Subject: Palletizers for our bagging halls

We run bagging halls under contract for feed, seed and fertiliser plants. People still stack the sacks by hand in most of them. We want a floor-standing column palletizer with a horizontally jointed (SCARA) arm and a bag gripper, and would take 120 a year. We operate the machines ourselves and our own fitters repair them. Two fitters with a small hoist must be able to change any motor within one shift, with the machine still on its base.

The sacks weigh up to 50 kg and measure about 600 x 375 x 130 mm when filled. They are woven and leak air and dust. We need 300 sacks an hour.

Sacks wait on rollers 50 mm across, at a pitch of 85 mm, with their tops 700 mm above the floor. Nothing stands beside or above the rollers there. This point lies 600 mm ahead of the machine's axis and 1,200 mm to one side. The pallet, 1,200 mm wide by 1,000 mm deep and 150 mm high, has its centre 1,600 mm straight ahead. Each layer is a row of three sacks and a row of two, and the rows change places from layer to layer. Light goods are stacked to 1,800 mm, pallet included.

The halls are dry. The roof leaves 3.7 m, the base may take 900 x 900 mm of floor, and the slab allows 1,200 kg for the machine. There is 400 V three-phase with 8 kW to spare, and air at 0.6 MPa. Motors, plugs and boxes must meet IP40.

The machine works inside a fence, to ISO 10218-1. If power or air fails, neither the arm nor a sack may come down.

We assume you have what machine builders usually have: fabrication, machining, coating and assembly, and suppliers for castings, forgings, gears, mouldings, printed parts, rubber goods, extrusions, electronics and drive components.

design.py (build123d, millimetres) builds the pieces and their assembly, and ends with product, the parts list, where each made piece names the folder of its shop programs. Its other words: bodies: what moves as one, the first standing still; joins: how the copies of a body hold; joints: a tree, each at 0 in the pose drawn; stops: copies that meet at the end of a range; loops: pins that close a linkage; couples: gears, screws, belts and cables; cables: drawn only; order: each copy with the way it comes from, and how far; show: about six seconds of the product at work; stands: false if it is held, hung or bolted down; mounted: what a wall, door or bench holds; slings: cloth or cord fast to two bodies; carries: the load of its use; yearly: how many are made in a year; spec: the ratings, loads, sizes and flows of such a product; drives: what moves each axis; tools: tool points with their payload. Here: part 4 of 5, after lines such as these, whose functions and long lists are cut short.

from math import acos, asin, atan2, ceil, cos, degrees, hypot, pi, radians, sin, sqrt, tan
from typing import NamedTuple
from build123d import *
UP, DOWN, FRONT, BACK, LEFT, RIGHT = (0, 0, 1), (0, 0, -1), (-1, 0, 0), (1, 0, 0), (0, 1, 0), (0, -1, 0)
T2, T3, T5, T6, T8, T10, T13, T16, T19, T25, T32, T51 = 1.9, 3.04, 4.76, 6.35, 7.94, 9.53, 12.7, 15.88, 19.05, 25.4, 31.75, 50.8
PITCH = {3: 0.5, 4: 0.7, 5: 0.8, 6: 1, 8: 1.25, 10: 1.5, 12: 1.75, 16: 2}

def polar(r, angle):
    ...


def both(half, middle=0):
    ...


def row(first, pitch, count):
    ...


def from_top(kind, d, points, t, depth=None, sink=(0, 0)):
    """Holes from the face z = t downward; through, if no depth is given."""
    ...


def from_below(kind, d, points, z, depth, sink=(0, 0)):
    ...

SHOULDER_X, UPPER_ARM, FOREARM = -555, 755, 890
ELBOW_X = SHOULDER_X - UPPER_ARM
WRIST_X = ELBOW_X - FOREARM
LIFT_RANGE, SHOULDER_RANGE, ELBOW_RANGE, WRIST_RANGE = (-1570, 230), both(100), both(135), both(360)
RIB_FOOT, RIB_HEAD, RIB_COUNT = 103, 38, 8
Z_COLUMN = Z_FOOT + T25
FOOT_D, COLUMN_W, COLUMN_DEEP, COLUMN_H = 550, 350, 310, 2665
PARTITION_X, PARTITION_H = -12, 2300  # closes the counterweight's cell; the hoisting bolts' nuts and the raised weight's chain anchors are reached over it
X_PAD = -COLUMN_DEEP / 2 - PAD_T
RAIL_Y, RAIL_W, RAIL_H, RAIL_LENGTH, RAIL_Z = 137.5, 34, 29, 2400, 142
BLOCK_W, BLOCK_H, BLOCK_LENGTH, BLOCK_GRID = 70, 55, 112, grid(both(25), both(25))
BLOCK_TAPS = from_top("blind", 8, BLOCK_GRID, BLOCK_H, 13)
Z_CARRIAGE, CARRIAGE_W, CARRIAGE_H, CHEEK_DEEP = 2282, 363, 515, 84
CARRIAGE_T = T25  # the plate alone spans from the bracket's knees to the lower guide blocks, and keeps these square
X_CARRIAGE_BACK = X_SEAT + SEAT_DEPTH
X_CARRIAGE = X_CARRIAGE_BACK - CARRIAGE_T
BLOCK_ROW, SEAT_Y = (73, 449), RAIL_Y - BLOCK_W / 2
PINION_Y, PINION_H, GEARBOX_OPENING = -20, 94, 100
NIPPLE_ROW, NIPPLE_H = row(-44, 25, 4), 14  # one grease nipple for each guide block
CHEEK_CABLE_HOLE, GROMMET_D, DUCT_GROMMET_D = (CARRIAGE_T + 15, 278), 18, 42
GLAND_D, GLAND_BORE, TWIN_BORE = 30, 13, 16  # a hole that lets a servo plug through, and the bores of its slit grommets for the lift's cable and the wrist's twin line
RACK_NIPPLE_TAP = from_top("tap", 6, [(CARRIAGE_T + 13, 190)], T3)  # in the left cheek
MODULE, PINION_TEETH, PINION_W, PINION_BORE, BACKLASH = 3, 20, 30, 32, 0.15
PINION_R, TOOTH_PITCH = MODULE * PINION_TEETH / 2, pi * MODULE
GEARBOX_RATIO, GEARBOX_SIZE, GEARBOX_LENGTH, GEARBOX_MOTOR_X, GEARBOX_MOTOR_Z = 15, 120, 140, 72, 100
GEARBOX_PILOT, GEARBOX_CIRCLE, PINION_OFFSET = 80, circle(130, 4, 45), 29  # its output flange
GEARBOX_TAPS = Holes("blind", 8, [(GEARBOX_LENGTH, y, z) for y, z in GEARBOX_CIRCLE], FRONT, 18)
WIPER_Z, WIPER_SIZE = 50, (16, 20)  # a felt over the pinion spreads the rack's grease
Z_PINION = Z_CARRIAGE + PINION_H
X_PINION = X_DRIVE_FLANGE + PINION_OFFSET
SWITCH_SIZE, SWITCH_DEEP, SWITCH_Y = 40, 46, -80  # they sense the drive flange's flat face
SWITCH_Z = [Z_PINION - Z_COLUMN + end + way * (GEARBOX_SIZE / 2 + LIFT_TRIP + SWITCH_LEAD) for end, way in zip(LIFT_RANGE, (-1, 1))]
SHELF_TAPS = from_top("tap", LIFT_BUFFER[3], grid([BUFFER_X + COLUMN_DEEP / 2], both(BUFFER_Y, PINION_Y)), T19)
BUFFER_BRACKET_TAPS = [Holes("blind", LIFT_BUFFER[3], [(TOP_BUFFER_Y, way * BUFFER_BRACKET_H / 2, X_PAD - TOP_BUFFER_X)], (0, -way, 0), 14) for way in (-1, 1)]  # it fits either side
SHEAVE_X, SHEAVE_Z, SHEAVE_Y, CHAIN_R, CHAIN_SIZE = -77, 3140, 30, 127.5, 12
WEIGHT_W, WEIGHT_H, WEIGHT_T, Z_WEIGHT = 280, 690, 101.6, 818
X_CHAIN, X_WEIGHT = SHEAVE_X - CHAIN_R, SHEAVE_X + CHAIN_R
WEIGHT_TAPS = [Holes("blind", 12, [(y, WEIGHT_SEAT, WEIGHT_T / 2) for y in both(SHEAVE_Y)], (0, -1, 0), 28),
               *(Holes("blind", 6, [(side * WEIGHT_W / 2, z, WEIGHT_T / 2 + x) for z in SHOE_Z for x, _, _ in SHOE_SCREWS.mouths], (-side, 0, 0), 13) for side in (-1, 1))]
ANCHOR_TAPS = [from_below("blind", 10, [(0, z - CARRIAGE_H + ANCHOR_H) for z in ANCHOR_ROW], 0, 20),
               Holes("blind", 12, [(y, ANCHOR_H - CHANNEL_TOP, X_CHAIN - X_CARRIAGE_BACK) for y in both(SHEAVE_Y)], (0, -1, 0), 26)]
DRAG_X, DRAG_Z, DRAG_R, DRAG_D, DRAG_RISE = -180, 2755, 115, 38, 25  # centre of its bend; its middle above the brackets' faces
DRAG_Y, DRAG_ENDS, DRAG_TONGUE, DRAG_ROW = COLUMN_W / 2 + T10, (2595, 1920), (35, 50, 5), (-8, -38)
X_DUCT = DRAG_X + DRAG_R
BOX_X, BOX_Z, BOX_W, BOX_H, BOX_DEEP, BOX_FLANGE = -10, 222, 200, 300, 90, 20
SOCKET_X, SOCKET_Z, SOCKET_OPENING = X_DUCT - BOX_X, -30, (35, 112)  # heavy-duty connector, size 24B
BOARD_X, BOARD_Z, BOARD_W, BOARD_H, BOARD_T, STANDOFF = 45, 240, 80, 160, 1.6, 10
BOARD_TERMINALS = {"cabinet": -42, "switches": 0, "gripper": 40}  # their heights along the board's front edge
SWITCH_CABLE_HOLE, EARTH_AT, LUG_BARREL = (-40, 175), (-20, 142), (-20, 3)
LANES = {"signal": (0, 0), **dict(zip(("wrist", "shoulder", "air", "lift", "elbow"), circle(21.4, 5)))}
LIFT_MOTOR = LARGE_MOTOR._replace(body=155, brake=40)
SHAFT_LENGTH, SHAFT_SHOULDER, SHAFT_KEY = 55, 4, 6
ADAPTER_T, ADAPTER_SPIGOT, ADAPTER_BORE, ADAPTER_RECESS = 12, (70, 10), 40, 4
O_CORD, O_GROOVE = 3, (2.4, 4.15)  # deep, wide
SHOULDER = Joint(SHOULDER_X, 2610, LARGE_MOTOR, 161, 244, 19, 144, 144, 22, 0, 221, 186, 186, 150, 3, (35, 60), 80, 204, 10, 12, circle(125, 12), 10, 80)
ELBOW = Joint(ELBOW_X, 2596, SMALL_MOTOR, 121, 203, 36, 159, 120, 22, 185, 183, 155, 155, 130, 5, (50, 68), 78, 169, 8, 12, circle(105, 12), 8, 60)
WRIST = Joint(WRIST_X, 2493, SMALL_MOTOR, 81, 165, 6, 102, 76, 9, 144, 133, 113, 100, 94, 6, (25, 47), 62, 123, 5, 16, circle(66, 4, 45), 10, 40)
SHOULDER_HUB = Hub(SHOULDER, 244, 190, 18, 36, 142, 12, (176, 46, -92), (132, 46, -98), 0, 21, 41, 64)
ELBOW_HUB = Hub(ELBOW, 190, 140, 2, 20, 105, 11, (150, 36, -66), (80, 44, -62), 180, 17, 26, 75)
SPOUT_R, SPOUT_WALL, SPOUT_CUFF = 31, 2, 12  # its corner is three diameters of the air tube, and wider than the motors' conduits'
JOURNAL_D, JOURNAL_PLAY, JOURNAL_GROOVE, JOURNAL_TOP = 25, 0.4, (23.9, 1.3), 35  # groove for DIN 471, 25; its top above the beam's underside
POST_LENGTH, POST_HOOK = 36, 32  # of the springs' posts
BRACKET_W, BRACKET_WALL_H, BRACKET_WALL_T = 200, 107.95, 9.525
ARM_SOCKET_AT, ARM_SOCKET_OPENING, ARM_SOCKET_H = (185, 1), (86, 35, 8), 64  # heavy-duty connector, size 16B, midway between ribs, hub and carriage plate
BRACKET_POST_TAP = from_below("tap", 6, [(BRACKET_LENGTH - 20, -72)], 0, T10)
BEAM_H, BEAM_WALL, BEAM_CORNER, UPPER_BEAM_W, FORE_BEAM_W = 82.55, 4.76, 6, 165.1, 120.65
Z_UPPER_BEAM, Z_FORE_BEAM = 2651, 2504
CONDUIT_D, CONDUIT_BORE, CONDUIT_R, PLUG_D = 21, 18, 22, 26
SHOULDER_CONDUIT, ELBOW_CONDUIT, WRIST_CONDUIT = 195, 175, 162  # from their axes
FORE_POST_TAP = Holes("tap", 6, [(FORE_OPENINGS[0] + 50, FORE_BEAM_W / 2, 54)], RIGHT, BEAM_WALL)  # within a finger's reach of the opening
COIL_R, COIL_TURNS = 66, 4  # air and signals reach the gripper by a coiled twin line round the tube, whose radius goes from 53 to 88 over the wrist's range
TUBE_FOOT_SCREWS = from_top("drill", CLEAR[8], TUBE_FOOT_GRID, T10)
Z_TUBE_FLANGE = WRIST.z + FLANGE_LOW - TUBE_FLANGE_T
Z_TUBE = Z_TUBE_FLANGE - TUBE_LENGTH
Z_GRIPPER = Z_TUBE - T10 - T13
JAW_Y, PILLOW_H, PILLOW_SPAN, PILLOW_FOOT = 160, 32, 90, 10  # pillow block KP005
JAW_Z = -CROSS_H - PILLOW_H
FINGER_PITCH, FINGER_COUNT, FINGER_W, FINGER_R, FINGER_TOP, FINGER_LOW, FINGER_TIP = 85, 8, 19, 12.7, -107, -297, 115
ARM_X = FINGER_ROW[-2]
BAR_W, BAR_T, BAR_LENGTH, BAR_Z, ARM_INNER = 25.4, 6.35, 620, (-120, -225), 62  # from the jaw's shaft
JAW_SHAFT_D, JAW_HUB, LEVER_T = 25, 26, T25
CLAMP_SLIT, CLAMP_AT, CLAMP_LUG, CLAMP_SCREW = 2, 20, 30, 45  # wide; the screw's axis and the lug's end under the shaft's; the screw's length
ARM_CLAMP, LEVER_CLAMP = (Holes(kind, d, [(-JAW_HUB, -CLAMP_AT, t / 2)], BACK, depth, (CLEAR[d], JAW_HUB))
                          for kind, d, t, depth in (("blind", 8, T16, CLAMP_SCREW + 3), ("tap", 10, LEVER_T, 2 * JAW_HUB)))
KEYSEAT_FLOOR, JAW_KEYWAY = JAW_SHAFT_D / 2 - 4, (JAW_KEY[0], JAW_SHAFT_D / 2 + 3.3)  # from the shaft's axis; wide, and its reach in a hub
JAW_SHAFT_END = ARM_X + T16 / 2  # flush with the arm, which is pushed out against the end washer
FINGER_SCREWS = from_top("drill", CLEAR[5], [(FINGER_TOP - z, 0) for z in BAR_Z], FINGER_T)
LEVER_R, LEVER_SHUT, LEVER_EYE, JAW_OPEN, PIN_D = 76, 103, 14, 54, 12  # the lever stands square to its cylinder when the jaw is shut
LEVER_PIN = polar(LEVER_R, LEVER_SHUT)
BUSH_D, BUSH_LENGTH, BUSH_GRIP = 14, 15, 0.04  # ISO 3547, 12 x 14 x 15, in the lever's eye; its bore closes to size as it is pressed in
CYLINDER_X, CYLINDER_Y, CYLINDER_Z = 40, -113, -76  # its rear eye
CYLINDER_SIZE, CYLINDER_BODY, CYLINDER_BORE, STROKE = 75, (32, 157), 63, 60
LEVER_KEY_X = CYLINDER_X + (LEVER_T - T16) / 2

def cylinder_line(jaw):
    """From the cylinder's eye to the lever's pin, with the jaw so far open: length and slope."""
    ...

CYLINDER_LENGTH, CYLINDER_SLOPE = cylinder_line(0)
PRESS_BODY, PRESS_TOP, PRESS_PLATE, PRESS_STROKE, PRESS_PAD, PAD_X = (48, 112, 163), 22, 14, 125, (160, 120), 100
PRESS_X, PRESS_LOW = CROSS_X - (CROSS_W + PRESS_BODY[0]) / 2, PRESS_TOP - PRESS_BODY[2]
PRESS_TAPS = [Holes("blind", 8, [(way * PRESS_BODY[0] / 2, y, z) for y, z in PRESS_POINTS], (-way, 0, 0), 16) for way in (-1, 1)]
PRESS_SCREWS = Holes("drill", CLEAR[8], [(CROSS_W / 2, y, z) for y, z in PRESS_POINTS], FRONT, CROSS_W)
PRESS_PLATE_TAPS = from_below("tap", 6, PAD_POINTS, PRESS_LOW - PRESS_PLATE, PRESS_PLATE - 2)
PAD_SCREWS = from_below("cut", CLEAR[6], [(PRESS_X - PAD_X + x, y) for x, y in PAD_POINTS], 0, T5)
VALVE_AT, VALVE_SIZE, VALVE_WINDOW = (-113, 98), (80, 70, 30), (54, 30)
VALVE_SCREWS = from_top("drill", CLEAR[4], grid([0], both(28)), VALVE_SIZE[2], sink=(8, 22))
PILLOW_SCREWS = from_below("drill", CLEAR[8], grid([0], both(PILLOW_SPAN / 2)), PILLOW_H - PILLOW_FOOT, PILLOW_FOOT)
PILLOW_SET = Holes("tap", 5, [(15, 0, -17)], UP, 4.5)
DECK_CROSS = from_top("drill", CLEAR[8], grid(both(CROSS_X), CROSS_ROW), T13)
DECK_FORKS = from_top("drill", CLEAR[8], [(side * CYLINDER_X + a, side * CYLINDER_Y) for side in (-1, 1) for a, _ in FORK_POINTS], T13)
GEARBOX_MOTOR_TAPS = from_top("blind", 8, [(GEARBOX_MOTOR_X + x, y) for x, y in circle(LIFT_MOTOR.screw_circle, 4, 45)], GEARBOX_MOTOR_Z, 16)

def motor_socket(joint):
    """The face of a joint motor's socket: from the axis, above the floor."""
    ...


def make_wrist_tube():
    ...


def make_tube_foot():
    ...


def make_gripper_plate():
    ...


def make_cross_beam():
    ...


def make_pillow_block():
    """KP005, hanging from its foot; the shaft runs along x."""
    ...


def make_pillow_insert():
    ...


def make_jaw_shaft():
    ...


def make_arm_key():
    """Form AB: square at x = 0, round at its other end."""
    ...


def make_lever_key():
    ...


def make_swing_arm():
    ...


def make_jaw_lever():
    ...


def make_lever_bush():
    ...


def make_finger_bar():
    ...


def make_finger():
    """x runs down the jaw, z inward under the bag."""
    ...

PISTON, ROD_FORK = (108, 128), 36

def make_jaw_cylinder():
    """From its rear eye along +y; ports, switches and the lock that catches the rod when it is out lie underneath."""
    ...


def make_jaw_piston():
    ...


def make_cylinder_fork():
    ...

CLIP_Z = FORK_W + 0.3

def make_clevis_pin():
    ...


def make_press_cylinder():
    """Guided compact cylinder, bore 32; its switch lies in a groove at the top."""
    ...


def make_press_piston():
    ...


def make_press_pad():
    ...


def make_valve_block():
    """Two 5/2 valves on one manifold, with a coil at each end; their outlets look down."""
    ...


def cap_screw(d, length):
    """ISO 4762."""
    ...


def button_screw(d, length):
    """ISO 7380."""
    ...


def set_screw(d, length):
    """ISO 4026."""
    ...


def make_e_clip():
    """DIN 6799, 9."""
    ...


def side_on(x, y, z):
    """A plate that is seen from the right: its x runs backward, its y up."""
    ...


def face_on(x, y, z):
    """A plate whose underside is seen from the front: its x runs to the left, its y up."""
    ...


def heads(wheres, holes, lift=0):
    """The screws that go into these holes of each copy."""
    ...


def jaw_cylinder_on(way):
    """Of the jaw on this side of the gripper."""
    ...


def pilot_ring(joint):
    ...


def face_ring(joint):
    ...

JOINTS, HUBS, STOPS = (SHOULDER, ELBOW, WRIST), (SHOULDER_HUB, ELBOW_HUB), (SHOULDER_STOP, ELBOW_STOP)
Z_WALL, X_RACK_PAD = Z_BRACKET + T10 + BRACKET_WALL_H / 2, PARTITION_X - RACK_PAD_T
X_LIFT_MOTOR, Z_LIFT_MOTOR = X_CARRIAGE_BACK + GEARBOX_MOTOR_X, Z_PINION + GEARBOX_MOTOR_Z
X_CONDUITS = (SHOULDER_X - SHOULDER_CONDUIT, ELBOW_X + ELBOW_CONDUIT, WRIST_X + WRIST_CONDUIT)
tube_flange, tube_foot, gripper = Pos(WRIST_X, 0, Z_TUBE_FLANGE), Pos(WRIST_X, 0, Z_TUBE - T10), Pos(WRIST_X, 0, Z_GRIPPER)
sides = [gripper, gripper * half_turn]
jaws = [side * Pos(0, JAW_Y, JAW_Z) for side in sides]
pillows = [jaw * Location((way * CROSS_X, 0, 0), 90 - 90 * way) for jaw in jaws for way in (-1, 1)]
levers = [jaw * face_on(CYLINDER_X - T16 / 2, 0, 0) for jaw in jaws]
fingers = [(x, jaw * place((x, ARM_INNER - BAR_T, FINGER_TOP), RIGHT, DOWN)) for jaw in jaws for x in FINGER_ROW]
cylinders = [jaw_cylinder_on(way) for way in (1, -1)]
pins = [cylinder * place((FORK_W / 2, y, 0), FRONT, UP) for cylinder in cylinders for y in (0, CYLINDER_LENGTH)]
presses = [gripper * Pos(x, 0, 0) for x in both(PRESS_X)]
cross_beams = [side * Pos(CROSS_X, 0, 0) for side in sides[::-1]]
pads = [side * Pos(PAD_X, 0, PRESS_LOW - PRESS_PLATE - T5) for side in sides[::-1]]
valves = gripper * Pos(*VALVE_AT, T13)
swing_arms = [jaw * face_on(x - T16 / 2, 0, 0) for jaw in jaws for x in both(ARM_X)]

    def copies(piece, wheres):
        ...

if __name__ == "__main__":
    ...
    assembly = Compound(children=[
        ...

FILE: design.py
        Pos(WRIST_X, 0, Z_TUBE) * make_wrist_tube(),  # Wrist tube-1
        tube_foot * make_tube_foot(),  # Tube foot-1
        *copies(cap_screw(8, 22), heads([tube_foot], TUBE_FOOT_SCREWS)),  # Gripper screw
        gripper * make_gripper_plate(),  # Gripper plate-1
        *copies(make_cross_beam(), cross_beams),  # Cross beam
        *copies(cap_screw(8, 30), heads([gripper], DECK_CROSS)),  # Cross beam screw
        *copies(make_pillow_block(), pillows),  # Pillow block
        *copies(make_pillow_insert(), pillows),  # Pillow insert
        *copies(cap_screw(8, 25), heads(pillows, PILLOW_SCREWS)),  # Pillow screw
        *copies(set_screw(5, 5), heads(pillows, PILLOW_SET, 0.49)),  # Insert set screw
        *copies(make_jaw_shaft(), [jaw * face_on(0, 0, 0) for jaw in jaws]),  # Jaw shaft
        *copies(make_arm_key(), [jaw * Rot(0, 0, turn) * Pos(JAW_SHAFT_END, 0, KEYSEAT_FLOOR) for jaw in jaws for turn in (180, 0)]),  # Arm key
        *copies(make_lever_key(), [jaw * Pos(LEVER_KEY_X, 0, KEYSEAT_FLOOR) for jaw in jaws]),  # Lever key
        *copies(make_jaw_lever(), levers),  # Jaw lever
        *copies(make_lever_bush(), [lever * Pos(*LEVER_PIN, (T16 - BUSH_LENGTH) / 2) for lever in levers]),  # Lever bush
        *copies(cap_screw(10, CLAMP_SCREW), heads(levers, LEVER_CLAMP, JAW_HUB)),  # Lever clamp screw
        *copies(make_swing_arm(), swing_arms),  # Swing arm
        *copies(cap_screw(8, CLAMP_SCREW), heads(swing_arms, ARM_CLAMP, JAW_HUB)),  # Arm clamp screw
        *copies(make_finger_bar(), [jaw * side_on(0, ARM_INNER, z) for jaw in jaws for z in BAR_Z]),  # Finger bar
        *copies(make_finger(), [where for _, where in fingers]),  # Finger
        *copies(button_screw(5, 12), heads([where for x, where in fingers if abs(x) != ARM_X], FINGER_SCREWS)),  # Finger screw
        *copies(button_screw(5, 20), heads([where for x, where in fingers if abs(x) == ARM_X], FINGER_SCREWS)),  # Bar screw
        *copies(make_cylinder_fork(), [side * Pos(CYLINDER_X, CYLINDER_Y, 0) for side in sides]),  # Cylinder fork
        *copies(cap_screw(8, 30), heads([gripper], DECK_FORKS)),  # Fork screw
        *copies(make_jaw_cylinder(), cylinders),  # Jaw cylinder
        *copies(make_jaw_piston(), cylinders),  # Jaw piston
        *copies(make_clevis_pin(), pins),  # Clevis pin
        *copies(make_e_clip(), [pin * Pos(0, 0, CLIP_Z) for pin in pins]),  # E-clip
        *copies(make_press_cylinder(), presses),  # Press cylinder
        *copies(make_press_piston(), presses),  # Press piston
        *copies(cap_screw(8, 45), heads(cross_beams, PRESS_SCREWS)),  # Press screw
        *copies(make_press_pad(), pads),  # Press pad
        *copies(button_screw(6, 16), heads(pads, PAD_SCREWS)),  # Pad screw
        valves * make_valve_block(),  # Valve block-1
        *copies(cap_screw(4, 20), heads([valves], VALVE_SCREWS)),  # Valve screw
    ])


# ================================================================ The product
WHITE, ORANGE, BLACK = "#f0f0f0 paint", "#f0603a paint", "black paint"
S235, S355, DC01, C45, V2A, ALU = "mild steel S235", "structural steel S355", "steel DC01", "steel C45", "stainless steel 304", "aluminium 6061-T6"


def made(material, finish, *names):
    return {name: {"folder": name.lower().replace(" ", "_"), "material": material, "finish": finish} for name in names}


def standard(size, *names, finish=None):
    return {name: {"bought": size, **({"finish": finish} if finish else {})} for name in names}


def female(*sets):
    return [{"male": False, "d": h.d, "pitch": PITCH[h.d], "from": list(m), "to": list(Vector(m) + Vector(h.along) * h.depth)} for h in sets for m in h.mouths]


def stud(d, start, end):
    return [{"male": True, "d": d, "pitch": PITCH[d], "from": [0, 0, start], "to": [0, 0, end]}]


def unit(name, material, finish, grams, **more):
    return {"bought": name, "material": material, "finish": finish, "grams": grams, **more}


def servo(prefix, name, case, shaft, cap):
    return {f"{prefix} motor": unit(name, "aluminium", "#2e2e30 paint", case), f"{prefix} encoder": unit(name, "aluminium", "#2e2e30 paint", cap),
            f"{prefix} rotor": unit(name, "steel", "steel", shaft, threads=female(from_below("tap", 6, [(0, 0)], -SHAFT_LENGTH, 18)))}


def reducer(prefix, joint, size, case, output, gear):
    name = f"cycloidal RV reducer size {size}, {joint.ratio}:1, with main bearings and output seal"
    return {f"{prefix} reducer": unit(name, "steel", ORANGE, case), f"{prefix} output": unit(name, "steel", ORANGE, output, threads=female(joint.output_taps)),
            f"{prefix} input gear": unit(name, "steel", "steel", gear),
            **{f"{prefix} {ring}": {"bought": f"ORING {seat(joint)[0]}x{O_CORD}", "material": "rubber NBR"} for ring, seat in (("O-ring", pilot_ring), ("face ring", face_ring))}}


def each(name, last, first=1):
    return [f"{name}-{k}" for k in range(first, last + 1)]


def one(*names):
    return [f"{name}-1" for name in names]


def nth(k, *names):
    return [f"{name}-{k}" for name in names]


def lot(name, k, size):
    """The k-th lot of so many copies."""
    return each(name, k * size, (k - 1) * size + 1)


def welds(copies, *others):
    """MAG fillet welds."""
    return [[a, b, "weld"] for a in copies for b in others]


def put(copies, way=None, travel=0, **more):
    return {"put": [copies] if isinstance(copies, str) else copies, **({"from": list(way), "travel": travel} if way else {}), **more}


def group(name, *steps):
    return {"group": name, "steps": list(steps)}


def hinge(name, on_body, moves, at, axis, span=None):
    return {"name": name, "type": "hinge", "on": on_body, "moves": moves, "at": list(at), "axis": list(axis), **({"range": list(span)} if span else {})}


def slide(name, on_body, moves, at, axis, span):
    return {**hinge(name, on_body, moves, at, axis, span), "type": "slide"}


LIFT_SERVO = "AC servo motor 400 V 3 kW 9.55 Nm 3000 rpm, 130 frame, with 24 V holding brake, thermistor and multi-turn absolute encoder"
GEARBOX = "right-angle planetary gearbox size 120, 15:1, flange-mounted, shaft 32 in taper roller bearings for 15 kN radial"
GUIDE = "profile rail guide size 35, HGH35CA blocks"
JAW_CYLINDER = "compact air cylinder 63 x 60 with end cushions for 4 J, rod-end lock, bushed rear eye, rod fork, flow controls with check valves and two reed switches"
PRESS_CYLINDER = "guided compact air cylinder 32 x 125 with flow controls and reed switch"
PILLOW = "pillow block bearing KP005"

# Cap screws at reducers, rails, rack and gearbox are class 12.9. Every screw that rides on the carriage, the arm or the counterweight is set in
# thread locker, and the grease plugs in thread sealant.
pieces = {
    **made(S235, WHITE, "Floor flange", "Drum", "Pedestal rib", "Top flange", "Foot plate", "Right side", "Left side", "Back plate", "Partition", "Stiffener",
           "Buffer shelf", "Rail pad", "Rack pad", "Weight guide", "Drag chain pad"),
    **made(S235, ORANGE, "Ring", "Lid", "Axle cheek", "Left collar", "Right collar", "Left collar nose", "Right collar nose", "Right cheek", "Left cheek", "Shoulder cover", "Elbow cover"),
    **made(S355, ORANGE, "Carriage plate", "Bracket plate", "Left wall", "Right wall", "Bracket rib", "Gusset", "Knee", "Shoulder hub", "Shoulder housing", "Upper beam",
           "Elbow housing", "Elbow hub", "Forearm beam", "Forearm rib", "Doubler", "Wrist housing", "Stop block", "Elbow stop block", "Shoulder stop lug", "Elbow stop lug"),
    **made(S355, BLACK, "Drive web", "Drive flange", "Buffer bracket"),
    **made(S355, "zinc steel", "Sheave", "Jaw lever"),
    **made(S355, "chrome", "Swing arm"),
    **made(C45, ORANGE, "Large adapter", "Small adapter", "Wrist flange"),
    **made(DC01, ORANGE, "Hood", "Hood side"),
    **made(DC01, WHITE, "Cable duct", "Duct cap", "Junction box", "Box floor", "Box roof"),
    **made(S235, BLACK, "Counterweight", "Bellows frame", "Foot frame", "Carriage frame", "Conduit plate"),
    **made(S235, "zinc steel", "Anchor block", "End washer", "Sheave spacer"),
    **made(C45, "zinc steel", "Sheave axle", "Clevis pin"),
    **made(S235, "chrome", "Tube flange", "Wrist tube", "Tube foot"),
    **made(C45, "chrome", "Jaw shaft"),
    **made(V2A, "stainless steel", "Finger bar", "Finger"),
    **made(ALU, "aluminium", "Gripper plate", "Cross beam", "Cylinder fork", "Press pad"),
    **made("alloy steel 42CrMo4", "blackened steel", "Pinion"),
    **made("acetal (POM)", "white plastic", "Weight shoe"),
    **made(S355, BLACK, "Buffer plate"), **made(S355, ORANGE, "Bracket floor"), **made(S235, "zinc steel", "Shoulder thimble", "Elbow thimble"),
    **made("acetal (POM)", "#2e2e30 plastic", "Swivel bush"),
    **made("PA12", "#f0603a plastic", "Shoulder liner", "Elbow liner"), **made("PA12", "#2e2e30 plastic", "Shoulder spout", "Elbow spout"),
    **made("FR4", "green", "Interface board"),
    **servo("Lift", LIFT_SERVO, 6300, 3000, 400),
    "Lift brake": unit(LIFT_SERVO, "steel", "#2e2e30 paint", 1500),
    **servo("Shoulder", "AC servo motor 400 V 2 kW 6.37 Nm 3000 rpm, 130 frame, with thermistor and multi-turn absolute encoder", 5000, 2400, 400),
    **servo("Arm", "AC servo motor 400 V 1.5 kW 4.77 Nm 3000 rpm, 100 frame, with thermistor and multi-turn absolute encoder", 3000, 1300, 300),
    **reducer("Shoulder", SHOULDER, 125, 5600, 8300, 350),
    **reducer("Elbow", ELBOW, 60, 3500, 5400, 300),
    **reducer("Wrist", WRIST, 25, 1700, 2100, 280),
    "Gearbox": unit(GEARBOX, "aluminium", BLACK, 8500, threads=female(GEARBOX_TAPS, GEARBOX_MOTOR_TAPS)),
    "Gearbox output": unit(GEARBOX, "steel", "steel", 3000, threads=female(from_top("tap", 8, [(0, 0)], GEARBOX_LENGTH + PINION_OFFSET + PINION_W - 1, 19))),
    "Gearbox input": unit(GEARBOX, "steel", "steel", 900),
    "Rail": unit(GUIDE, "steel", "steel", 15100),
    "Guide block": unit(GUIDE, "steel", "steel", 1450, threads=female(BLOCK_TAPS)),
    "Rack": unit("hardened and ground rack, module 3, 29 x 29 x 1998", "steel", "blackened steel", 11500),
    "Buffer": unit("rubber buffer 50 x 30 with M10 stud", "rubber NR", "black rubber", 110, threads=stud(10, 0, -10)),
    "Lift buffer": unit("cellular polyurethane buffer 63 x 50 on a steel plate with M10 stud", "TPU", "#f0603a plastic", 150, threads=stud(10, 0, -10)),
    **{name: unit("steel-filled epoxy casting resin", "resin", "dark grey plastic", grams) for name, grams in (("Rail bed", 800), ("Rack bed", 500))},
    "Grease nipple": unit("grease nipple DIN 71412 A M6", "steel", "zinc steel", 3, threads=stud(6, 0, -5.5)),
    "Pinion wiper": unit("felt lubricator for a module 3 pinion, 30 wide, in its holder", "felt", "grey plastic", 15),
    "Overtravel switch": unit("inductive proximity switch 40 x 40, range 15 mm, 24 V, normally closed", "PBT-GF30", "yellow plastic", 110),
    "Chain anchor": unit("leaf chain anchor bolt M12 for LH0834", "steel", "zinc steel", 70, threads=stud(12, 10, -22)),
    "Circlip": unit("circlip DIN 472 52 x 2", "spring steel", "blackened steel", 8, flexible=True),
    "Lower bellows": unit("pleated way cover 347 x 71 with a middle frame, 2050 open, 115 shut", "fabric", "black fabric", 1100),
    "Upper bellows": unit("pleated way cover 347 x 71, 2050 open, 60 shut", "fabric", "black fabric", 550),
    "Drag chain bracket": unit("end bracket with strain relief for round drag chain 38", "PA6", "#f0603a plastic", 30),
    "Base connector": unit("heavy-duty connector 24B with earth contact, four servo modules 690 V 40 A, a signal module and an air module of bore 8", "aluminium", "grey paint", 420),
    "Arm connector": unit("heavy-duty connector 16B with hood, strain relief frame, earth contact, crimp modules for power 690 V 16 A and signals, and an air module of bore 8", "aluminium", "grey paint", 560),
    "Spring post": unit("post for an extension spring, M6 x 36, with head and groove", "steel", "blackened steel", 7, threads=stud(6, 0, -T10)),
    "Spout clip": unit("circlip DIN 471 25 x 1.2", "spring steel", "blackened steel", 2, flexible=True),
    "Standoff": unit("hexagon standoff M3 x 10, male and female", "brass", "brass", 2, threads=stud(3, 0, -6) + female(from_top("tap", 3, [(0, 0)], STANDOFF, 7))),
    "Shaft seal": unit("radial shaft seal DIN 3760 35 x 52 x 7", "rubber NBR", "black rubber", 14),
    "Adapter O-ring": {"bought": f"ORING {ADAPTER_SPIGOT[0] - 5}x{O_CORD}", "material": "rubber NBR"},
    **{name: unit("two-part polyamide conduit 21 with servo plug", "PA6", "#2e2e30 plastic", 60) for name in ("Shoulder motor conduit", "Elbow motor conduit", "Wrist motor conduit")},
    "Conduit gland": unit(f"slit snap-in rubber gland for conduit 21, hole {GLAND_D}", "rubber EPDM", "black rubber", 6),
    **{name: unit(f"rubber grommet, hole {d}, wall {round(t)}", "rubber EPDM", "black rubber", 3) for name, d, t in
       (("Grommet", GLAND_D, T3), ("Wrist grommet", GLAND_D, T3))},
    "Column grommet": unit(f"rubber grommet, hole {GROMMET_D}, wall {round(T8)}, with two holes for leads 4", "rubber EPDM", "black rubber", 4),
    "Duct grommet": unit(f"slit rubber grommet moulded to drawing, hole {DUCT_GROMMET_D}, wall {round(T2)}, with a hole for each of six lines", "rubber EPDM", "black rubber", 8),
    "Duct seal": unit("polyurethane joint sealant", "TPU", "white rubber", 1),
    "Parking plug": unit(f"blind rubber grommet, hole {GROMMET_D}, wall {round(T8)}", "rubber EPDM", "white rubber", 4),
    "Earth lug": unit("ring terminal DIN 46234 M6, 4 mm2", "copper", "tin", 2),  # the coat is masked under it
    "Seal washer": unit("bonded seal washer M6, steel with NBR lip", "steel", "zinc steel", 0.5),
    "Pillow block": unit(PILLOW, "zinc", "zinc steel", 170),
    "Pillow insert": unit(PILLOW, "steel", "steel", 90, threads=female(PILLOW_SET)),
    "Arm key": unit("parallel key DIN 6885 AB 8 x 7 x 20", "steel", "steel", 8),
    "Lever key": unit("parallel key DIN 6885 A 8 x 7 x 36", "steel", "steel", 15),
    "Lever bush": unit("wrapped plain bush ISO 3547 12 x 14 x 15, bronze lined with PTFE", "bronze", "bronze", 5),
    "Jaw cylinder": unit(JAW_CYLINDER, "aluminium", "aluminium", 1500),
    "Jaw piston": unit(JAW_CYLINDER, "steel", "chrome", 750),
    "Press cylinder": unit(PRESS_CYLINDER, "aluminium", "aluminium", 2100, threads=female(*PRESS_TAPS)),
    "Press piston": unit(PRESS_CYLINDER, "steel", "chrome", 1100, threads=female(PRESS_PLATE_TAPS)),
    "Valve block": unit("manifold with two double-solenoid 5/2 valves 24 V 2 W 1000 l/min, inlet for tube 10, regulator and sensor inputs", "aluminium", "aluminium", 400),
    **standard("BEARING 6205", "Bearing outer ring", "Bearing inner ring"),
    **standard("ISO2338 10x30", "Foot dowel"), **standard("ISO2338 8x16", "Tool dowel"), **standard("ISO2338 8x20", "Web dowel"),
    **standard("ISO4035 M12", "Lock nut"), **standard("DIN6799 9", "E-clip"), **standard("ISO7089 M6", "Shoe washer"),
    **standard("ISO4026 M5x5", "Insert set screw"), **standard("ISO4032 M4", "Connector nut"), **standard("ISO7040 M5", "Ear nut"),
    **standard("ISO4026 M6x8", "Grease plug"), **standard("ISO4026 M10x10", "Hub plug"),
    **standard("ISO7380 M4x8", "Plate screw", finish="blackened steel"), **standard("ISO7380 M4x10", "Cover screw", "Side frame screw"), **standard("ISO7380 M4x10", "Swivel screw", finish="blackened steel"),
    **standard("ISO7380 M5x8", "Hood screw", "Duct screw", "Box screw"), **standard("ISO7380 M5x10", "Cheek screw"),
    **standard("ISO7380 M5x12", "Drag chain screw", "Finger screw", "Frame screw"), **standard("ISO7380 M5x16", "Ear screw", "Foot frame screw"), **standard("ISO7380 M5x20", "Bar screw"),
    **standard("ISO7380 M6x8", "Earth screw"), **standard("ISO7380 M6x10", "Collar screw"), **standard("ISO7380 M6x16", "Pad screw", "Thimble screw"),
    **standard("ISO4762 M3x6", "Board screw"), **standard("ISO4762 M4x12", "Connector screw", "Arm connector screw"), **standard("ISO4762 M4x20", "Valve screw"),
    **standard("ISO4762 M5x16", "Wiper screw"), **standard("ISO4762 M5x20", "Switch screw"), **standard("ISO4762 M5x30", "Wrist case screw"),
    **standard("ISO4762 M6x25", "Shoe screw"), **standard("ISO4762 M6x30", "Wrist gear screw"),
    **standard("ISO4762 M6x35", "Elbow gear screw"), **standard("ISO4762 M6x55", "Shoulder gear screw"),
    **standard("ISO4762 M8x25", "Block screw", finish="blackened steel"), **standard("ISO4762 M10x30", "Anchor screw", "Web screw", finish="blackened steel"),
    **standard("ISO4762 M8x16", "End screw", "Tool screw"), **standard("ISO4762 M8x22", "Gripper screw"), **standard("ISO4762 M8x25", "Pillow screw", "Gearbox screw"),
    **standard("ISO4762 M8x30", "Lift motor screw", "Elbow case screw", "Cross beam screw", "Fork screw"),
    **standard("ISO4762 M8x35", "Rail screw", "Rack screw", "Elbow output screw", "Arm motor screw"), **standard("ISO4762 M8x40", "Shoulder motor screw"), **standard("ISO4762 M8x45", "Press screw"),
    **standard("ISO4762 M10x35", "Wrist output screw"), **standard("ISO4762 M10x40", "Shoulder case screw"), **standard("ISO4762 M10x50", "Shoulder output screw"),
    **standard("ISO4762 M8x45", "Arm clamp screw", finish="blackened steel"), **standard("ISO4762 M10x45", "Lever clamp screw", finish="blackened steel"),
    **standard("ISO4762 M10x60", "Ring screw"), **standard("ISO4762 M12x30", "Foot screw"), **standard("ISO4762 M12x50", "Buffer bracket screw"),
}
pieces["Counterweight"]["threads"], pieces["Anchor block"]["threads"] = female(WEIGHT_TAPS[0]), female(ANCHOR_TAPS[1])
pieces["Buffer shelf"]["threads"], pieces["Buffer bracket"]["threads"] = female(SHELF_TAPS), female(*BUFFER_BRACKET_TAPS)
pieces["Bracket floor"]["threads"], pieces["Forearm beam"]["threads"] = female(BRACKET_POST_TAP), female(FORE_POST_TAP)

SIDES = ((1, "left", 1), (2, "right", -1))  # of the gripper: copy, name, sign of y
PRESSES = ((1, "front"), (2, "rear"))


def jaw_copies(k):
    return [*nth(k, "Jaw shaft", "Lever key", "Jaw lever", "Lever bush", "Lever clamp screw"), *lot("Arm key", k, 2), *lot("Swing arm", k, 2), *lot("Arm clamp screw", k, 2),
            *each("End washer", 2 * k + 3, 2 * k + 2), *each("End screw", 2 * k + 3, 2 * k + 2), *lot("Finger bar", k, 2),
            *lot("Pillow insert", k, 2), *lot("Insert set screw", k, 2), *lot("Finger", k, FINGER_COUNT), *lot("Finger screw", k, 2 * FINGER_COUNT - 4), *lot("Bar screw", k, 4)]


bodies = {
    "column": one("Floor flange"),
    "counterweight": [*one("Counterweight"), *each("Weight shoe", 4), *each("Shoe washer", 8), *each("Shoe screw", 8), *each("Chain anchor", 2), *each("Lock nut", 2)],
    **{f"{side} sheave": nth(k, "Sheave", "Bearing outer ring", "Circlip") for k, side in ((1, "right"), (2, "left"))},
    "carriage": [*one("Carriage plate", "Left wall", "Right wall", "Shoulder hub", "Shoulder cover", "Right cheek", "Left cheek", "Anchor block", "Gearbox", "Drive flange", "Buffer plate",
                      "Pinion wiper", "Wiper screw", "Lift motor", "Lift brake", "Lift encoder", "Shoulder output", "Shoulder face ring", "Stop block", "Shoulder liner",
                      "Spring post", "Drag chain bracket", "Grommet", "Arm connector", "Bracket floor", "Bracket plate"),
                 *each("Shoulder thimble", 2), *each("Thimble screw", 2), *each("Hub plug", 4), *each("Bracket rib", 4), *each("Gusset", 2), *each("Knee", 2), *each("Cover screw", 4), *each("Guide block", 4),
                 *each("Block screw", 16), *each("Cheek screw", 6), *each("Grease nipple", 5), *each("Anchor screw", 2), *each("Gearbox screw", 4), *each("Lift motor screw", 4),
                 *each("Drive web", 2), *each("Web screw", 4), *each("Web dowel", 2), *each("Arm connector screw", 4),
                 *each("Shoulder output screw", 12), *each("Chain anchor", 4, 3), *each("Lock nut", 4, 3), *each("Carriage frame", 2), *each("Side frame screw", 4),
                 *each("Ear screw", 2), *each("Ear nut", 2)],
    "pinion": [*one("Pinion", "Gearbox output"), *nth(3, "End washer", "End screw")],
    "lift rotor": one("Lift rotor", "Gearbox input"),
    "upper arm": [*one("Shoulder housing", "Upper beam", "Elbow housing", "Shoulder reducer", "Shoulder O-ring", "Elbow reducer", "Elbow O-ring", "Large adapter", "Small adapter",
                       "Shoulder motor", "Shoulder encoder", "Arm motor", "Arm encoder", "Shoulder motor conduit", "Elbow motor conduit", "Shoulder stop lug", "Elbow stop lug"),
                  *each("Shoulder case screw", SHOULDER.case_count), *each("Elbow case screw", ELBOW.case_count), *each("Swivel bush", 2), *each("Swivel screw", 4),
                  *each("Grease plug", 2), *each("Shaft seal", 2), *each("Adapter O-ring", 2), *each("Shoulder motor screw", 4),
                  *each("Arm motor screw", 4), *each("Conduit plate", 2), *each("Conduit gland", 2), *each("Plate screw", 4)],
    "shoulder spout": one("Shoulder spout", "Spout clip"),
    "elbow spout": ["Elbow spout-1", "Spout clip-2"],
    "shoulder rotor": one("Shoulder rotor", "Shoulder input gear", "Shoulder gear screw", "Seal washer"),
    "elbow rotor": [*one("Arm rotor", "Elbow input gear", "Elbow gear screw"), "Seal washer-2"],
    "forearm": [*one("Elbow hub", "Forearm beam", "Doubler", "Wrist housing", "Elbow cover", "Elbow output", "Elbow face ring", "Wrist reducer", "Wrist O-ring", "Elbow stop block",
                     "Wrist motor conduit", "Elbow liner", "Wrist grommet"),
                *nth(2, "Small adapter", "Arm motor", "Arm encoder", "Spring post"), *nth(3, "Shaft seal", "Adapter O-ring", "Conduit plate", "Conduit gland", "Grease plug"),
                *each("Forearm rib", 4), *each("Cover screw", 8, 5), *each("Elbow output screw", 12), *each("Wrist case screw", WRIST.case_count), *each("Arm motor screw", 8, 5),
                *each("Plate screw", 8, 5), "Conduit plate-4", *each("Elbow thimble", 2), *each("Thimble screw", 4, 3), *each("Hub plug", 8, 5)],
    "wrist rotor": ["Arm rotor-2", *one("Wrist input gear", "Wrist gear screw"), "Seal washer-3"],
    "gripper": [*one("Wrist flange", "Wrist output", "Wrist face ring", "Tool dowel", "Tube flange", "Wrist tube", "Tube foot", "Gripper plate", "Valve block"), "Grease plug-4",
                *each("Wrist output screw", 4), *each("Tool screw", 6), *each("Gripper screw", 4), *each("Cross beam", 2), *each("Cross beam screw", 6), *each("Pillow block", 4),
                *each("Pillow screw", 8), *each("Cylinder fork", 2), *each("Fork screw", 4), *each("Press cylinder", 2), *each("Press screw", 8), *each("Valve screw", 2),
                *nth(1, "Clevis pin", "E-clip"), *nth(3, "Clevis pin", "E-clip")],
    **{f"{side} jaw": jaw_copies(k) for k, side, _ in SIDES},
    **{f"{side} cylinder": nth(k, "Jaw cylinder") for k, side, _ in SIDES},
    **{f"{side} piston": [*nth(k, "Jaw piston"), *nth(2 * k, "Clevis pin", "E-clip")] for k, side, _ in SIDES},
    **{f"{end} pad": [*nth(k, "Press piston", "Press pad"), *lot("Pad screw", k, 4)] for k, end in PRESSES},
}

BELLOWS_FRAMES = {"Lower": ("Foot frame-1", "Carriage frame-1"), "Upper": ("Carriage frame-2", "Bellows frame-1")}

joins = [
    *welds(one("Drum"), "Floor flange-1", "Top flange-1"), *welds(each("Pedestal rib", RIB_COUNT), "Floor flange-1", "Drum-1", "Top flange-1"),
    *welds(one("Right side", "Left side"), "Foot plate-1", "Back plate-1", "Partition-1", "Buffer shelf-1"), *welds(one("Back plate"), "Foot plate-1"),
    *welds([*each("Stiffener", 4), "Rail pad-1", "Weight guide-1"], "Right side-1"), *welds([*each("Stiffener", 8, 5), "Rail pad-2", "Weight guide-2", "Drag chain pad-1"], "Left side-1"),
    *welds([*each("Stiffener", 8), "Rack pad-1"], "Partition-1"), *welds(each("Rail pad", 2), "Foot plate-1"),
    *welds(each("Stiffener", 4), "Rail pad-1"), *welds(each("Stiffener", 8, 5), "Rail pad-2"), *welds(one("Duct cap"), "Cable duct-1"),
    *welds(one("Shoulder stop lug"), "Shoulder housing-1", "Upper beam-1"), *welds(one("Elbow stop lug"), "Elbow housing-1"),
    *welds(one("Stop block"), "Shoulder hub-1", "Bracket plate-1"), *welds(one("Elbow stop block"), "Elbow hub-1"), *welds(each("Drive web", 2), "Drive flange-1", "Buffer plate-1"),
    *welds(one("Left collar nose"), "Left collar-1", "Lid-1"), *welds(one("Right collar nose"), "Right collar-1", "Lid-1"),
    *welds([*each("Axle cheek", 2), *one("Left collar", "Right collar")], "Lid-1"), *welds(each("Hood side", 2), "Hood-1"), *welds(one("Box floor", "Box roof"), "Junction box-1"),
    *welds([*one("Bracket floor", "Bracket plate", "Left wall", "Right wall"), *each("Bracket rib", 4)], "Carriage plate-1", "Shoulder hub-1"),
    *welds(one("Bracket floor", "Bracket plate"), "Left wall-1", "Right wall-1"), *welds(each("Bracket rib", 2), "Right wall-1"), *welds(each("Bracket rib", 4, 3), "Left wall-1"),
    *welds(each("Gusset", 2), "Carriage plate-1", "Bracket plate-1"), *welds(each("Knee", 2), "Carriage plate-1", "Bracket floor-1"),
    *welds(one("Upper beam"), "Shoulder housing-1", "Elbow housing-1"), *welds(one("Forearm beam"), "Elbow hub-1", "Wrist housing-1"),
    *welds([*each("Forearm rib", 4), "Doubler-1"], "Forearm beam-1", "Elbow hub-1"), *welds(one("Wrist tube"), "Tube flange-1", "Tube foot-1"),
    *([dowel, "Ring-1", "press"] for dowel in each("Foot dowel", 2)), *([dowel, "Carriage plate-1", "press"] for dowel in each("Web dowel", 2)),
    ["Tool dowel-1", "Wrist flange-1", "press"], *([*nth(k, "Rail bed", "Rail pad"), "glue"] for k in (1, 2)), [*one("Rack bed", "Rack pad"), "glue"],
    *([*one("Duct seal", name), "glue"] for name in ("Cable duct", "Box roof")),
    *([*one(f"{name} liner", f"{name} hub"), "glue"] for name in ("Shoulder", "Elbow")),
    *([*nth(k, "Bearing outer ring", "Sheave"), "press"] for k in (1, 2)), *([*nth(k, "Circlip", "Sheave"), "snap"] for k in (1, 2)),
    *([*nth(k, "E-clip", "Clevis pin"), "snap"] for k in range(1, 5)), *([*nth(k, "Lever bush", "Jaw lever"), "press"] for k in (1, 2)),
    *([hub, f"Jaw shaft-{k}", "clamp"] for k in (1, 2) for hub in (f"Jaw lever-{k}", *lot("Swing arm", k, 2))),
    ["Shaft seal-1", "Large adapter-1", "press"], ["Shaft seal-2", "Small adapter-1", "press"], ["Shaft seal-3", "Small adapter-2", "press"],
    *([*nth(k, "Conduit gland", "Conduit plate"), "snap"] for k in range(1, 4)), ["Wrist grommet-1", "Conduit plate-4", "snap"],
    ["Spout clip-1", "Shoulder spout-1", "snap"], ["Spout clip-2", "Elbow spout-1", "snap"],
    *([plug, "Left side-1", "snap"] for plug in each("Parking plug", 2)),
    *([*one(*pair), "snap"] for pair in (("Grommet", "Left cheek"), ("Column grommet", "Left side"), ("Duct grommet", "Duct cap"))),
    *([f"{name} motor conduit-1", f"Conduit gland-{k}", "press"] for k, name in enumerate(("Shoulder", "Elbow", "Wrist"), 1)),
    *([f"{name} bellows-1", frame, "glue"] for name, frames in BELLOWS_FRAMES.items() for frame in frames),
]


def in_gripper(x, y, z):
    return WRIST_X + x, y, Z_GRIPPER + z


def on_cylinder(way, x, y, z):
    return tuple((jaw_cylinder_on(way) * Pos(x, y, z)).position)


joints = [
    slide("lift", "column", "carriage", (X_PAD, 0, Z_PINION), UP, LIFT_RANGE),
    hinge("shoulder", "carriage", "upper arm", (SHOULDER.x, 0, SHOULDER.z), UP, SHOULDER_RANGE),
    hinge("elbow", "upper arm", "forearm", (ELBOW.x, 0, ELBOW.z), UP, ELBOW_RANGE),
    hinge("wrist", "forearm", "gripper", (WRIST.x, 0, WRIST.z), UP, WRIST_RANGE),
    slide("counterweight", "column", "counterweight", (X_WEIGHT, 0, Z_WEIGHT), UP, (-LIFT_RANGE[1], -LIFT_RANGE[0])),
    *(hinge(f"{side} sheave", "column", f"{side} sheave", (SHEAVE_X, way * SHEAVE_Y, SHEAVE_Z), LEFT) for _, side, way in SIDES),
    hinge("pinion", "carriage", "pinion", (X_PINION, PINION_Y, Z_PINION), BACK),
    hinge("lift rotor", "carriage", "lift rotor", (X_LIFT_MOTOR, PINION_Y, Z_LIFT_MOTOR), UP),
    *(hinge(name, link, name, (joint.x, 0, joint.z + joint.seat), UP) for name, link, joint in
      (("shoulder rotor", "upper arm", SHOULDER), ("elbow rotor", "upper arm", ELBOW), ("wrist rotor", "forearm", WRIST))),
    *(hinge(name, "upper arm", name, (x, 0, Z_UPPER_BEAM), UP) for name, x in zip(("shoulder spout", "elbow spout"), X_CONDUITS)),
    *(hinge(f"{side} jaw", "gripper", f"{side} jaw", in_gripper(0, way * JAW_Y, JAW_Z), (way, 0, 0), (0, JAW_OPEN)) for _, side, way in SIDES),
    *(hinge(f"{side} cylinder", "gripper", f"{side} cylinder", in_gripper(way * CYLINDER_X, way * CYLINDER_Y, CYLINDER_Z), (way, 0, 0),
            (cylinder_line(JAW_OPEN)[1] - CYLINDER_SLOPE, 0)) for _, side, way in SIDES),
    *(slide(f"{side} piston", f"{side} cylinder", f"{side} piston", on_cylinder(way, 0, PISTON[0], 0), (0, *polar(-1, 90 - way * (90 - CYLINDER_SLOPE))), (0, STROKE)) for _, side, way in SIDES),
    *(slide(f"{end} pad", "gripper", f"{end} pad", in_gripper(x, 0, 0), DOWN, (0, PRESS_STROKE)) for (_, end), x in zip(PRESSES, both(PRESS_X))),
]

couples = [
    {"follows": "pinion", "drive": "lift", "ratio": -degrees(1 / PINION_R), "between": ["Pinion-1", "Rack-1"]},
    {"follows": "lift rotor", "drive": "pinion", "ratio": GEARBOX_RATIO, "between": ["Gearbox input-1", "Gearbox output-1"], "unit": True},
    {"follows": "counterweight", "drive": "lift", "ratio": -1, "cable": True},
    # The harness turns each spout toward the horn that it lies on, by nearly these shares of the joint's angle
    *({"follows": f"{name} spout", "drive": name, "ratio": ratio, "cable": True} for name, ratio in (("shoulder", 0.45), ("elbow", -0.3))),
    *({"follows": f"{name.lower()} rotor", "drive": name.lower(), "ratio": way * joint.ratio, "between": one(f"{name} input gear", f"{name} output"), "unit": True}
      for name, joint, way in (("Shoulder", SHOULDER, -1), ("Elbow", ELBOW, 1), ("Wrist", WRIST, 1))),
]

drives = [
    {"joint": "lift", "by": one("Lift motor", "Lift rotor"), "rated": 4300, "peak": 12000, "speed": 628, "brake": True},
    {"joint": "shoulder", "by": one("Shoulder motor", "Shoulder rotor"), "rated": 820, "peak": 2450, "speed": 90},
    {"joint": "elbow", "by": nth(1, "Arm motor", "Arm rotor"), "rated": 460, "peak": 1380, "speed": 120},
    {"joint": "wrist", "by": nth(2, "Arm motor", "Arm rotor"), "rated": 245, "peak": 610, "speed": 180},
    # Shut, at 0.5 and 0.6 MPa; fully open a jaw has half of it. The cylinder's rod-end lock catches the shut jaw, and only air on the opening side frees it
    *({"joint": f"{side} jaw", "by": nth(k, "Jaw cylinder", "Jaw piston"), "rated": 115, "peak": 140, "speed": 150, "brake": True} for k, side, _ in SIDES),
    *({"joint": f"{end} pad", "by": nth(k, "Press cylinder", "Press piston"), "rated": 400, "peak": 480, "speed": 200} for k, end in PRESSES),
]


# ---------------------------------------------------------------- Cables
BEND = 3.1  # the least radius, in diameters


def run(r, *legs):
    """A line as (body, point, way). Each leg is a body and its corners; the corners are rounded."""
    corners = [(body, Vector(point)) for body, *points in legs for point in points]
    ways = [(b - a).normalized() for (_, a), (_, b) in zip(corners, corners[1:])]
    line = [(*corners[0], ways[0])]
    for (body, corner), before, after in zip(corners[1:], ways, ways[1:]):
        back = r * tan(radians(before.get_angle(after)) / 2)
        line += [(body, corner - before * back, before), (body, corner + after * back, after)] if back > 0.5 else [(body, corner, after)]
    return [*line, (*corners[-1], ways[-1])]


def wound(body, x, r, angles, heights):
    """A line that winds counter-clockwise round the upright axis at x."""
    (first, last), (start, end) = angles, heights
    count, lead = round((last - first) / 30), (end - start) / radians(last - first)
    steps = [(first + (last - first) * k / count, start + (end - start) * k / count) for k in range(count + 1)]
    return [(body, Vector(x, 0, z) + polar(r, angle), Vector(*polar(r, angle + 90), lead).normalized()) for angle, z in steps]


def snake(body, start, heading, r, turns, rise=0):
    """A line that runs on from a point in level arcs, which turn left by so many degrees; it rises evenly."""
    slope, point = rise / (r * radians(sum(map(abs, turns)))), Vector(start)
    line = [(body, point, Vector(*polar(1, heading), slope).normalized())]
    for turn in turns:
        count = ceil(abs(turn) / 30)
        for step in [turn / count] * count:
            point, heading = point + Vector(*polar(2 * r * sin(radians(abs(step)) / 2), heading + step / 2), slope * r * radians(abs(step))), heading + step
            line.append((body, point, Vector(*polar(1, heading), slope).normalized()))
    return line


def over(x, z, r, y, body):
    """A half circle, from its rear over its top to its front."""
    return [(body, Vector(x, y, z) + Vector(r, 0, 0).rotate(Axis.Y, -angle), Vector(UP).rotate(Axis.Y, -angle)) for angle in row(0, 30, 7)]


def backward(line):
    return [(body, point, -way) for body, point, way in reversed(line)]

def alongside(line, offset):
    """A strand that starts so far from a middle line, and doesn't twist round it."""
    strand, offset = [], Vector(offset)
    for (_, _, before), (body, point, way) in zip(line[:1] + line, line):
        if before.cross(way).length > 1e-6:
            offset = offset.rotate(Axis((0, 0, 0), before.cross(way)), before.get_angle(way))
        strand.append((body, point + offset, way))
    return strand


def laid(d, finish, line):
    return {"d": d, "finish": finish, "through": [[body, [round(v, 2) for v in point], [round(v, 4) for v in way]] for body, point, way in line]}


def cable(d, finish, *legs):
    return laid(d, finish, run(BEND * d, *legs))


def through_drag_chain(out, y):
    """A lane (outward of the middle, y) from the column's bracket to the carriage's."""
    upper, lower = [(body, Vector(DRAG_X + way * (DRAG_R + out), y, z), Vector(0, 0, way)) for body, way, z in zip(("carriage", "column"), (-1, 1), DRAG_ENDS)]
    return [lower, *over(DRAG_X, DRAG_Z, DRAG_R + out, y, "column"), upper]


def trunk(name, d, finish, *points, start=None):
    """From the base connector up the duct and through the drag chain; then to the arm connector, if no other way is given."""
    out, side = LANES[name]
    y, z = DRAG_Y + DRAG_RISE + side, Z_COLUMN + BOX_Z + SOCKET_Z + 4 * side
    (_, lower, _), *bend, (_, upper, _) = through_drag_chain(out, y)
    start = start or [(lower.X, COLUMN_W / 2 + BOX_DEEP - 6, z), (lower.X, y, z)]
    onward = run(BEND * d, ("carriage", upper, *points)) if points else alongside(TO_HOOD, (-out, side, 0))
    return laid(d, finish, run(BEND * d, ("column", *start, lower)) + bend + onward)


def lift_cable():
    """It hangs in a loop outside the left cheek, and passes between the rail and the carriage."""
    (out, side), (reach, height) = LANES["lift"], LIFT_MOTOR.socket
    x, z, top = X_CARRIAGE + CHEEK_CABLE_HOLE[0], Z_CARRIAGE + CHEEK_CABLE_HOLE[1], Z_LIFT_MOTOR + height
    return trunk("lift", 13, "black rubber", (DRAG_X - DRAG_R - out, DRAG_Y + DRAG_RISE + side, z - 82), (x, 238, z - 82), (x, 238, z), (x, 172, z), (x - 7, 150, z), (x - 7, 82, z),
                 (X_LIFT_MOTOR, 82, top), (X_LIFT_MOTOR, PINION_Y + reach, top))


def terminal(name, offset=0):
    return BOARD_X - BOARD_W / 2, COLUMN_W / 2 + STANDOFF + BOARD_T + 4, Z_COLUMN + BOARD_Z + BOARD_TERMINALS[name] + offset


def spout_line(hub, name, x):
    """From the top of the spout at x, down and round its corner to the floor of its cuff."""
    low, way = Z_UPPER_BEAM - hub.drop, 1 if hub.joint.x > x else -1
    return run(SPOUT_R, (f"{name} spout", (x, 0, Z_UPPER_BEAM + JOURNAL_TOP), (x, 0, low), (x + way * (SPOUT_R + SPOUT_WALL), 0, low)))


def through_throat(hub, body, spout_end):
    """On from a spout's cuff to the middle of the liner's throat."""
    name, point, way = spout_end
    return [spout_end, (name, point + way * SPOUT_CUFF, way), (body, Vector(hub.joint.x, 0, point.Z) - way * hub.throat, way)]


def bracket_bow():
    """From the hub's axis to the arm connector; it is laid out from there, in a bow that reaches the bracket's right wall and is 170 longer than the short way."""
    r, inside, low = SHOULDER_HUB.bend + 1, BRACKET_W / 2 - BRACKET_WALL_T, Z_UPPER_BEAM - SHOULDER_HUB.drop
    bow = snake("carriage", (SHOULDER_X + ARM_SOCKET_AT[0], inside, Z_ARM_SOCKET), -90, r, (BOW_TURN, -BOW_TURN - 90 - BOW_LEAD), low - Z_ARM_SOCKET)
    eye = bow[-1][1]
    return backward(bow + run(r, ("carriage", eye, (eye.X + eye.Y / tan(radians(BOW_LEAD)), 0, low), (SHOULDER_X, 0, low)))[1:]), eye


def forearm_waves():
    """Three from wall to wall, and half a one at each end: 175 longer than the straight way."""
    r, low = ELBOW_HUB.bend + 1, Z_UPPER_BEAM - ELBOW_HUB.drop
    half, whole = (degrees(acos(1 - across / (2 * r))) for across in (WAVE, 2 * WAVE))
    eye = Vector(ELBOW_X - WAVES_START, 0, low)
    return snake("forearm", eye, 180, r, (half, -half - whole, 2 * whole, -2 * whole, whole + half, -half)), eye


def return_spring(body, finish, eye, side, post):
    """From an eye that is sewn on the sleeve, above or below it, to a post."""
    return cable(SPRING_D, finish, (body, eye + Vector(0, 0, side), (post * Pos(0, 0, -POST_HOOK)).position))


def up_to_motor(joint, x, y=0):
    reach, z = motor_socket(joint)
    return (x, y, z), (joint.x + (reach if x > joint.x else -reach), y, z)


def to_upper_arm(name):
    """A strand from the arm connector through the shoulder's hub and up its spout."""
    return backward(alongside(SHOULDER_LINE, SHOULDER_LAY[name]))


def to_forearm(name):
    """The same, and on along the upper arm, down the elbow's spout and through its hub to the end of the waves."""
    first, second, r = to_upper_arm(name), alongside(ELBOW_LINE, ELBOW_LAY[name]), SPOUT_R + SHOULDER_LAY[name][0]
    up, down = first[-1][1], second[0][1]
    return first + run(r, ("upper arm", up, up + (0, 0, r), down + (0, 0, r), down))[2:-2] + second


def led_on(line, body, *corners):
    return line + run(CONDUIT_R, (body, line[-1][1], *corners))[1:]


def motor_strands(kind, d, aside):
    """To each of the arm's motors: four twisted cores, or a screened pair for the encoder."""
    shoulder, elbow, wrist = to_upper_arm(f"shoulder {kind}"), to_upper_arm(f"elbow {kind}"), to_forearm(f"wrist {kind}")
    (x, y, z), (_, side, level) = elbow[-1][1], wrist[-1][1]
    high, middle = z + SPOUT_R + x - X_CONDUITS[0], Z_UPPER_BEAM + BEAM_H / 2
    along = (x, y, high), (x - 120, 16 + aside, high), (X_CONDUITS[1] + 150, 16 + aside, middle), (X_CONDUITS[1], aside, middle)
    return [laid(d, "black rubber", line) for line in (
        led_on(shoulder, "upper arm", *up_to_motor(SHOULDER, X_CONDUITS[0], aside)), led_on(elbow, "upper arm", *along, *up_to_motor(ELBOW, X_CONDUITS[1], aside)),
        led_on(wrist, "forearm", (X_CONDUITS[2] - aside, side, level), *up_to_motor(WRIST, X_CONDUITS[2], aside)))]


def to_valves(name):
    """One half of the twin line: out under the forearm, round the wrist's tube and into the valve block."""
    line = to_forearm(name)
    x, (_, side, z), first = X_CONDUITS[2], line[-1][1], degrees(acos(COIL_R / WRIST_CONDUIT))
    top, low = Z_TUBE_FLANGE - 22 - side, Z_TUBE + 35 - side
    coil = wound("gripper", WRIST_X, COIL_R, (first, first + 360 * COIL_TURNS), (top, low))
    _, end, ahead = coil[-1]
    return (line + run(SPOUT_R, ("forearm", line[-1][1], (x, side, z), (x, side, top)), ("gripper", coil[0][1]))[1:-1] + coil
            + run(SPOUT_R, ("gripper", end, end + ahead * 40, in_gripper(VALVE_AT[0] + VALVE_SIZE[0] / 2, VALVE_AT[1] - 10, T13 + 20 - side)))[1:])


def outlet(column, line):
    return in_gripper(VALVE_AT[0] - 18 + 12 * column, VALVE_AT[1] + 9 * line, T13)


def to_jaw_cylinder(d, finish, side, way, start, level, x, y):
    """Down from the valves, along and across under the cylinders, and up to a place on one."""
    end, low = on_cylinder(way, x, y, -CYLINDER_SIZE / 2 - 6), Z_GRIPPER + level
    return cable(d, finish, ("gripper", start, (*start[:2], low), (end[0], start[1], low), (*end[:2], low)), (f"{side} cylinder", end))


def press_tube(column, x, z, level):
    """Those to the rear cylinder pass under the jaws' cylinders, at a level."""
    start, end = outlet(column, -1), in_gripper(x, PRESS_BODY[1] / 2 + 4, z)
    under = [(along, start[1], Z_GRIPPER + level) for along in (start[0], end[0])] if level else []
    return cable(6, "clear", ("gripper", start, *under, (end[0], start[1], end[2]), end))


def press_lead(x):
    z, (valve_x, valve_y) = PRESS_TOP + 16, VALVE_AT
    onward = [(x, valve_y + 14, z), (valve_x + VALVE_SIZE[0] / 2, valve_y + 14, z)] if x > 0 else [(x, valve_y - 20, z)]
    return cable(4, "grey rubber", ("gripper", *(in_gripper(*point) for point in ((x, 45, PRESS_TOP), (x, 45, z), *onward))))


def switch_lead(k):
    """Both run down the partition, and pass under the rack."""
    x, z, hole_x, hole_z = PARTITION_X - 12 + 6 * k, Z_COLUMN + SWITCH_Z[k], SWITCH_CABLE_HOLE[0] - 3 + 6 * k, SWITCH_CABLE_HOLE[1]
    level, end, edge = Z_COLUMN + hole_z, terminal("switches", 3 - 6 * k), SWITCH_Y - SWITCH_SIZE / 2
    start = [(x, edge, z), (x, edge - 13, z), (x, edge - 13, level)]
    return cable(4, "yellow rubber", ("column", *start, (x, 70, level), (hole_x, 130, level), (hole_x, end[1], level), (hole_x, *end[1:]), end))


def earth_lead():
    x, y, z = EARTH_AT[0] + LUG_BARREL[0], COLUMN_W / 2 + LUG_BARREL[1], Z_COLUMN + EARTH_AT[1]
    return cable(4, "green rubber", ("column", (X_DUCT, COLUMN_W / 2 + BOX_DEEP - 6, z), (X_DUCT, y, z), (x, y, z)))


def grease_tubes():
    """From the nipples to the lower and upper guide blocks, and to the pinion's felt: behind the carriage's back, across, above its lower edge."""
    (a, b, c, d), z, (lower, upper), outside = NIPPLE_ROW, NIPPLE_H, [h - BLOCK_LENGTH / 2 for h in BLOCK_ROW], (RAIL_Y + BLOCK_W / 2 + CARRIAGE_W / 2) / 2
    side_x, side_z, felt = RACK_NIPPLE_TAP.mouths[0][0] - CARRIAGE_T, RACK_NIPPLE_TAP.mouths[0][1], X_PINION + PINION_W / 2 - X_CARRIAGE_BACK
    ways = [[(0, a, z), (18, a, z), (18, -SEAT_Y, lower + 7)], [(0, d, z), (18, d, z), (18, SEAT_Y, lower + 7)],
            [(0, b, z), (26, b, z), (26, -70, 8), (10, -105, 8), (10, -outside, 8), (10, -outside, upper - 55), (10, -160, upper)],
            [(0, c, z), (26, c, z), (26, 70, z), (26, 70, 160), (4, 70, 240), (4, 70, upper + 7), (4, SEAT_Y, upper + 7)],
            [(side_x, CARRIAGE_W / 2 - 2.5, side_z), (side_x, 92, side_z), (152, 92, side_z), (152, PINION_Y, side_z), (felt, PINION_Y, side_z - 20), (felt, PINION_Y, PINION_H + WIPER_Z - 6)]]
    return [cable(4, "clear", ("carriage", *((X_CARRIAGE_BACK + x, y, Z_CARRIAGE + h) for x, y, h in way))) for way in ways]


Z_ARM_SOCKET, HOOD_R = Z_WALL + ARM_SOCKET_AT[1], 44
X_CHAIN_END, Y_CHAIN_END = DRAG_X - DRAG_R, DRAG_Y + DRAG_RISE
TO_HOOD = run(HOOD_R, ("carriage", *((X_CHAIN_END, Y_CHAIN_END, z) for z in (DRAG_ENDS[0], Z_ARM_SOCKET)),
                       *((X_CHAIN_END - 2 * HOOD_R - 2, y, Z_ARM_SOCKET) for y in (Y_CHAIN_END, BRACKET_W / 2 + ARM_SOCKET_H))))
BOW_TURN, BOW_LEAD, WAVE, WAVES_START, SPRING_D = 55, 35, 46, 180, 14
(BOW, BOW_EYE), (WAVES, WAVES_EYE) = bracket_bow(), forearm_waves()
SPOUT_LINES = [spout_line(hub, name, x) for hub, name, x in zip(HUBS, ("shoulder", "elbow"), X_CONDUITS)]
SLEEVES = [through_throat(SHOULDER_HUB, "carriage", SPOUT_LINES[0][-1]) + BOW, through_throat(ELBOW_HUB, "forearm", SPOUT_LINES[1][-1]) + WAVES]
SHOULDER_LINE, ELBOW_LINE = (line + sleeve[1:] for line, sleeve in zip(SPOUT_LINES, SLEEVES))
# Where the strands lie at the top of each spout
SHOULDER_LAY = {"air": (0, 4.4), "signal": (0, -6.7),
                **{f"{motor} {kind}": (side * x, y) for motor, x, y in (("shoulder", 2.2, -2.4), ("elbow", 6.7, 1.6), ("wrist", 6.7, -2.7)) for kind, side in (("cores", 1), ("encoder", -1))}}
ELBOW_LAY = {"air": (0, 2.7), "signal": (0, -5.1), "wrist cores": (-4.5, -3), "wrist encoder": (4.5, -3)}
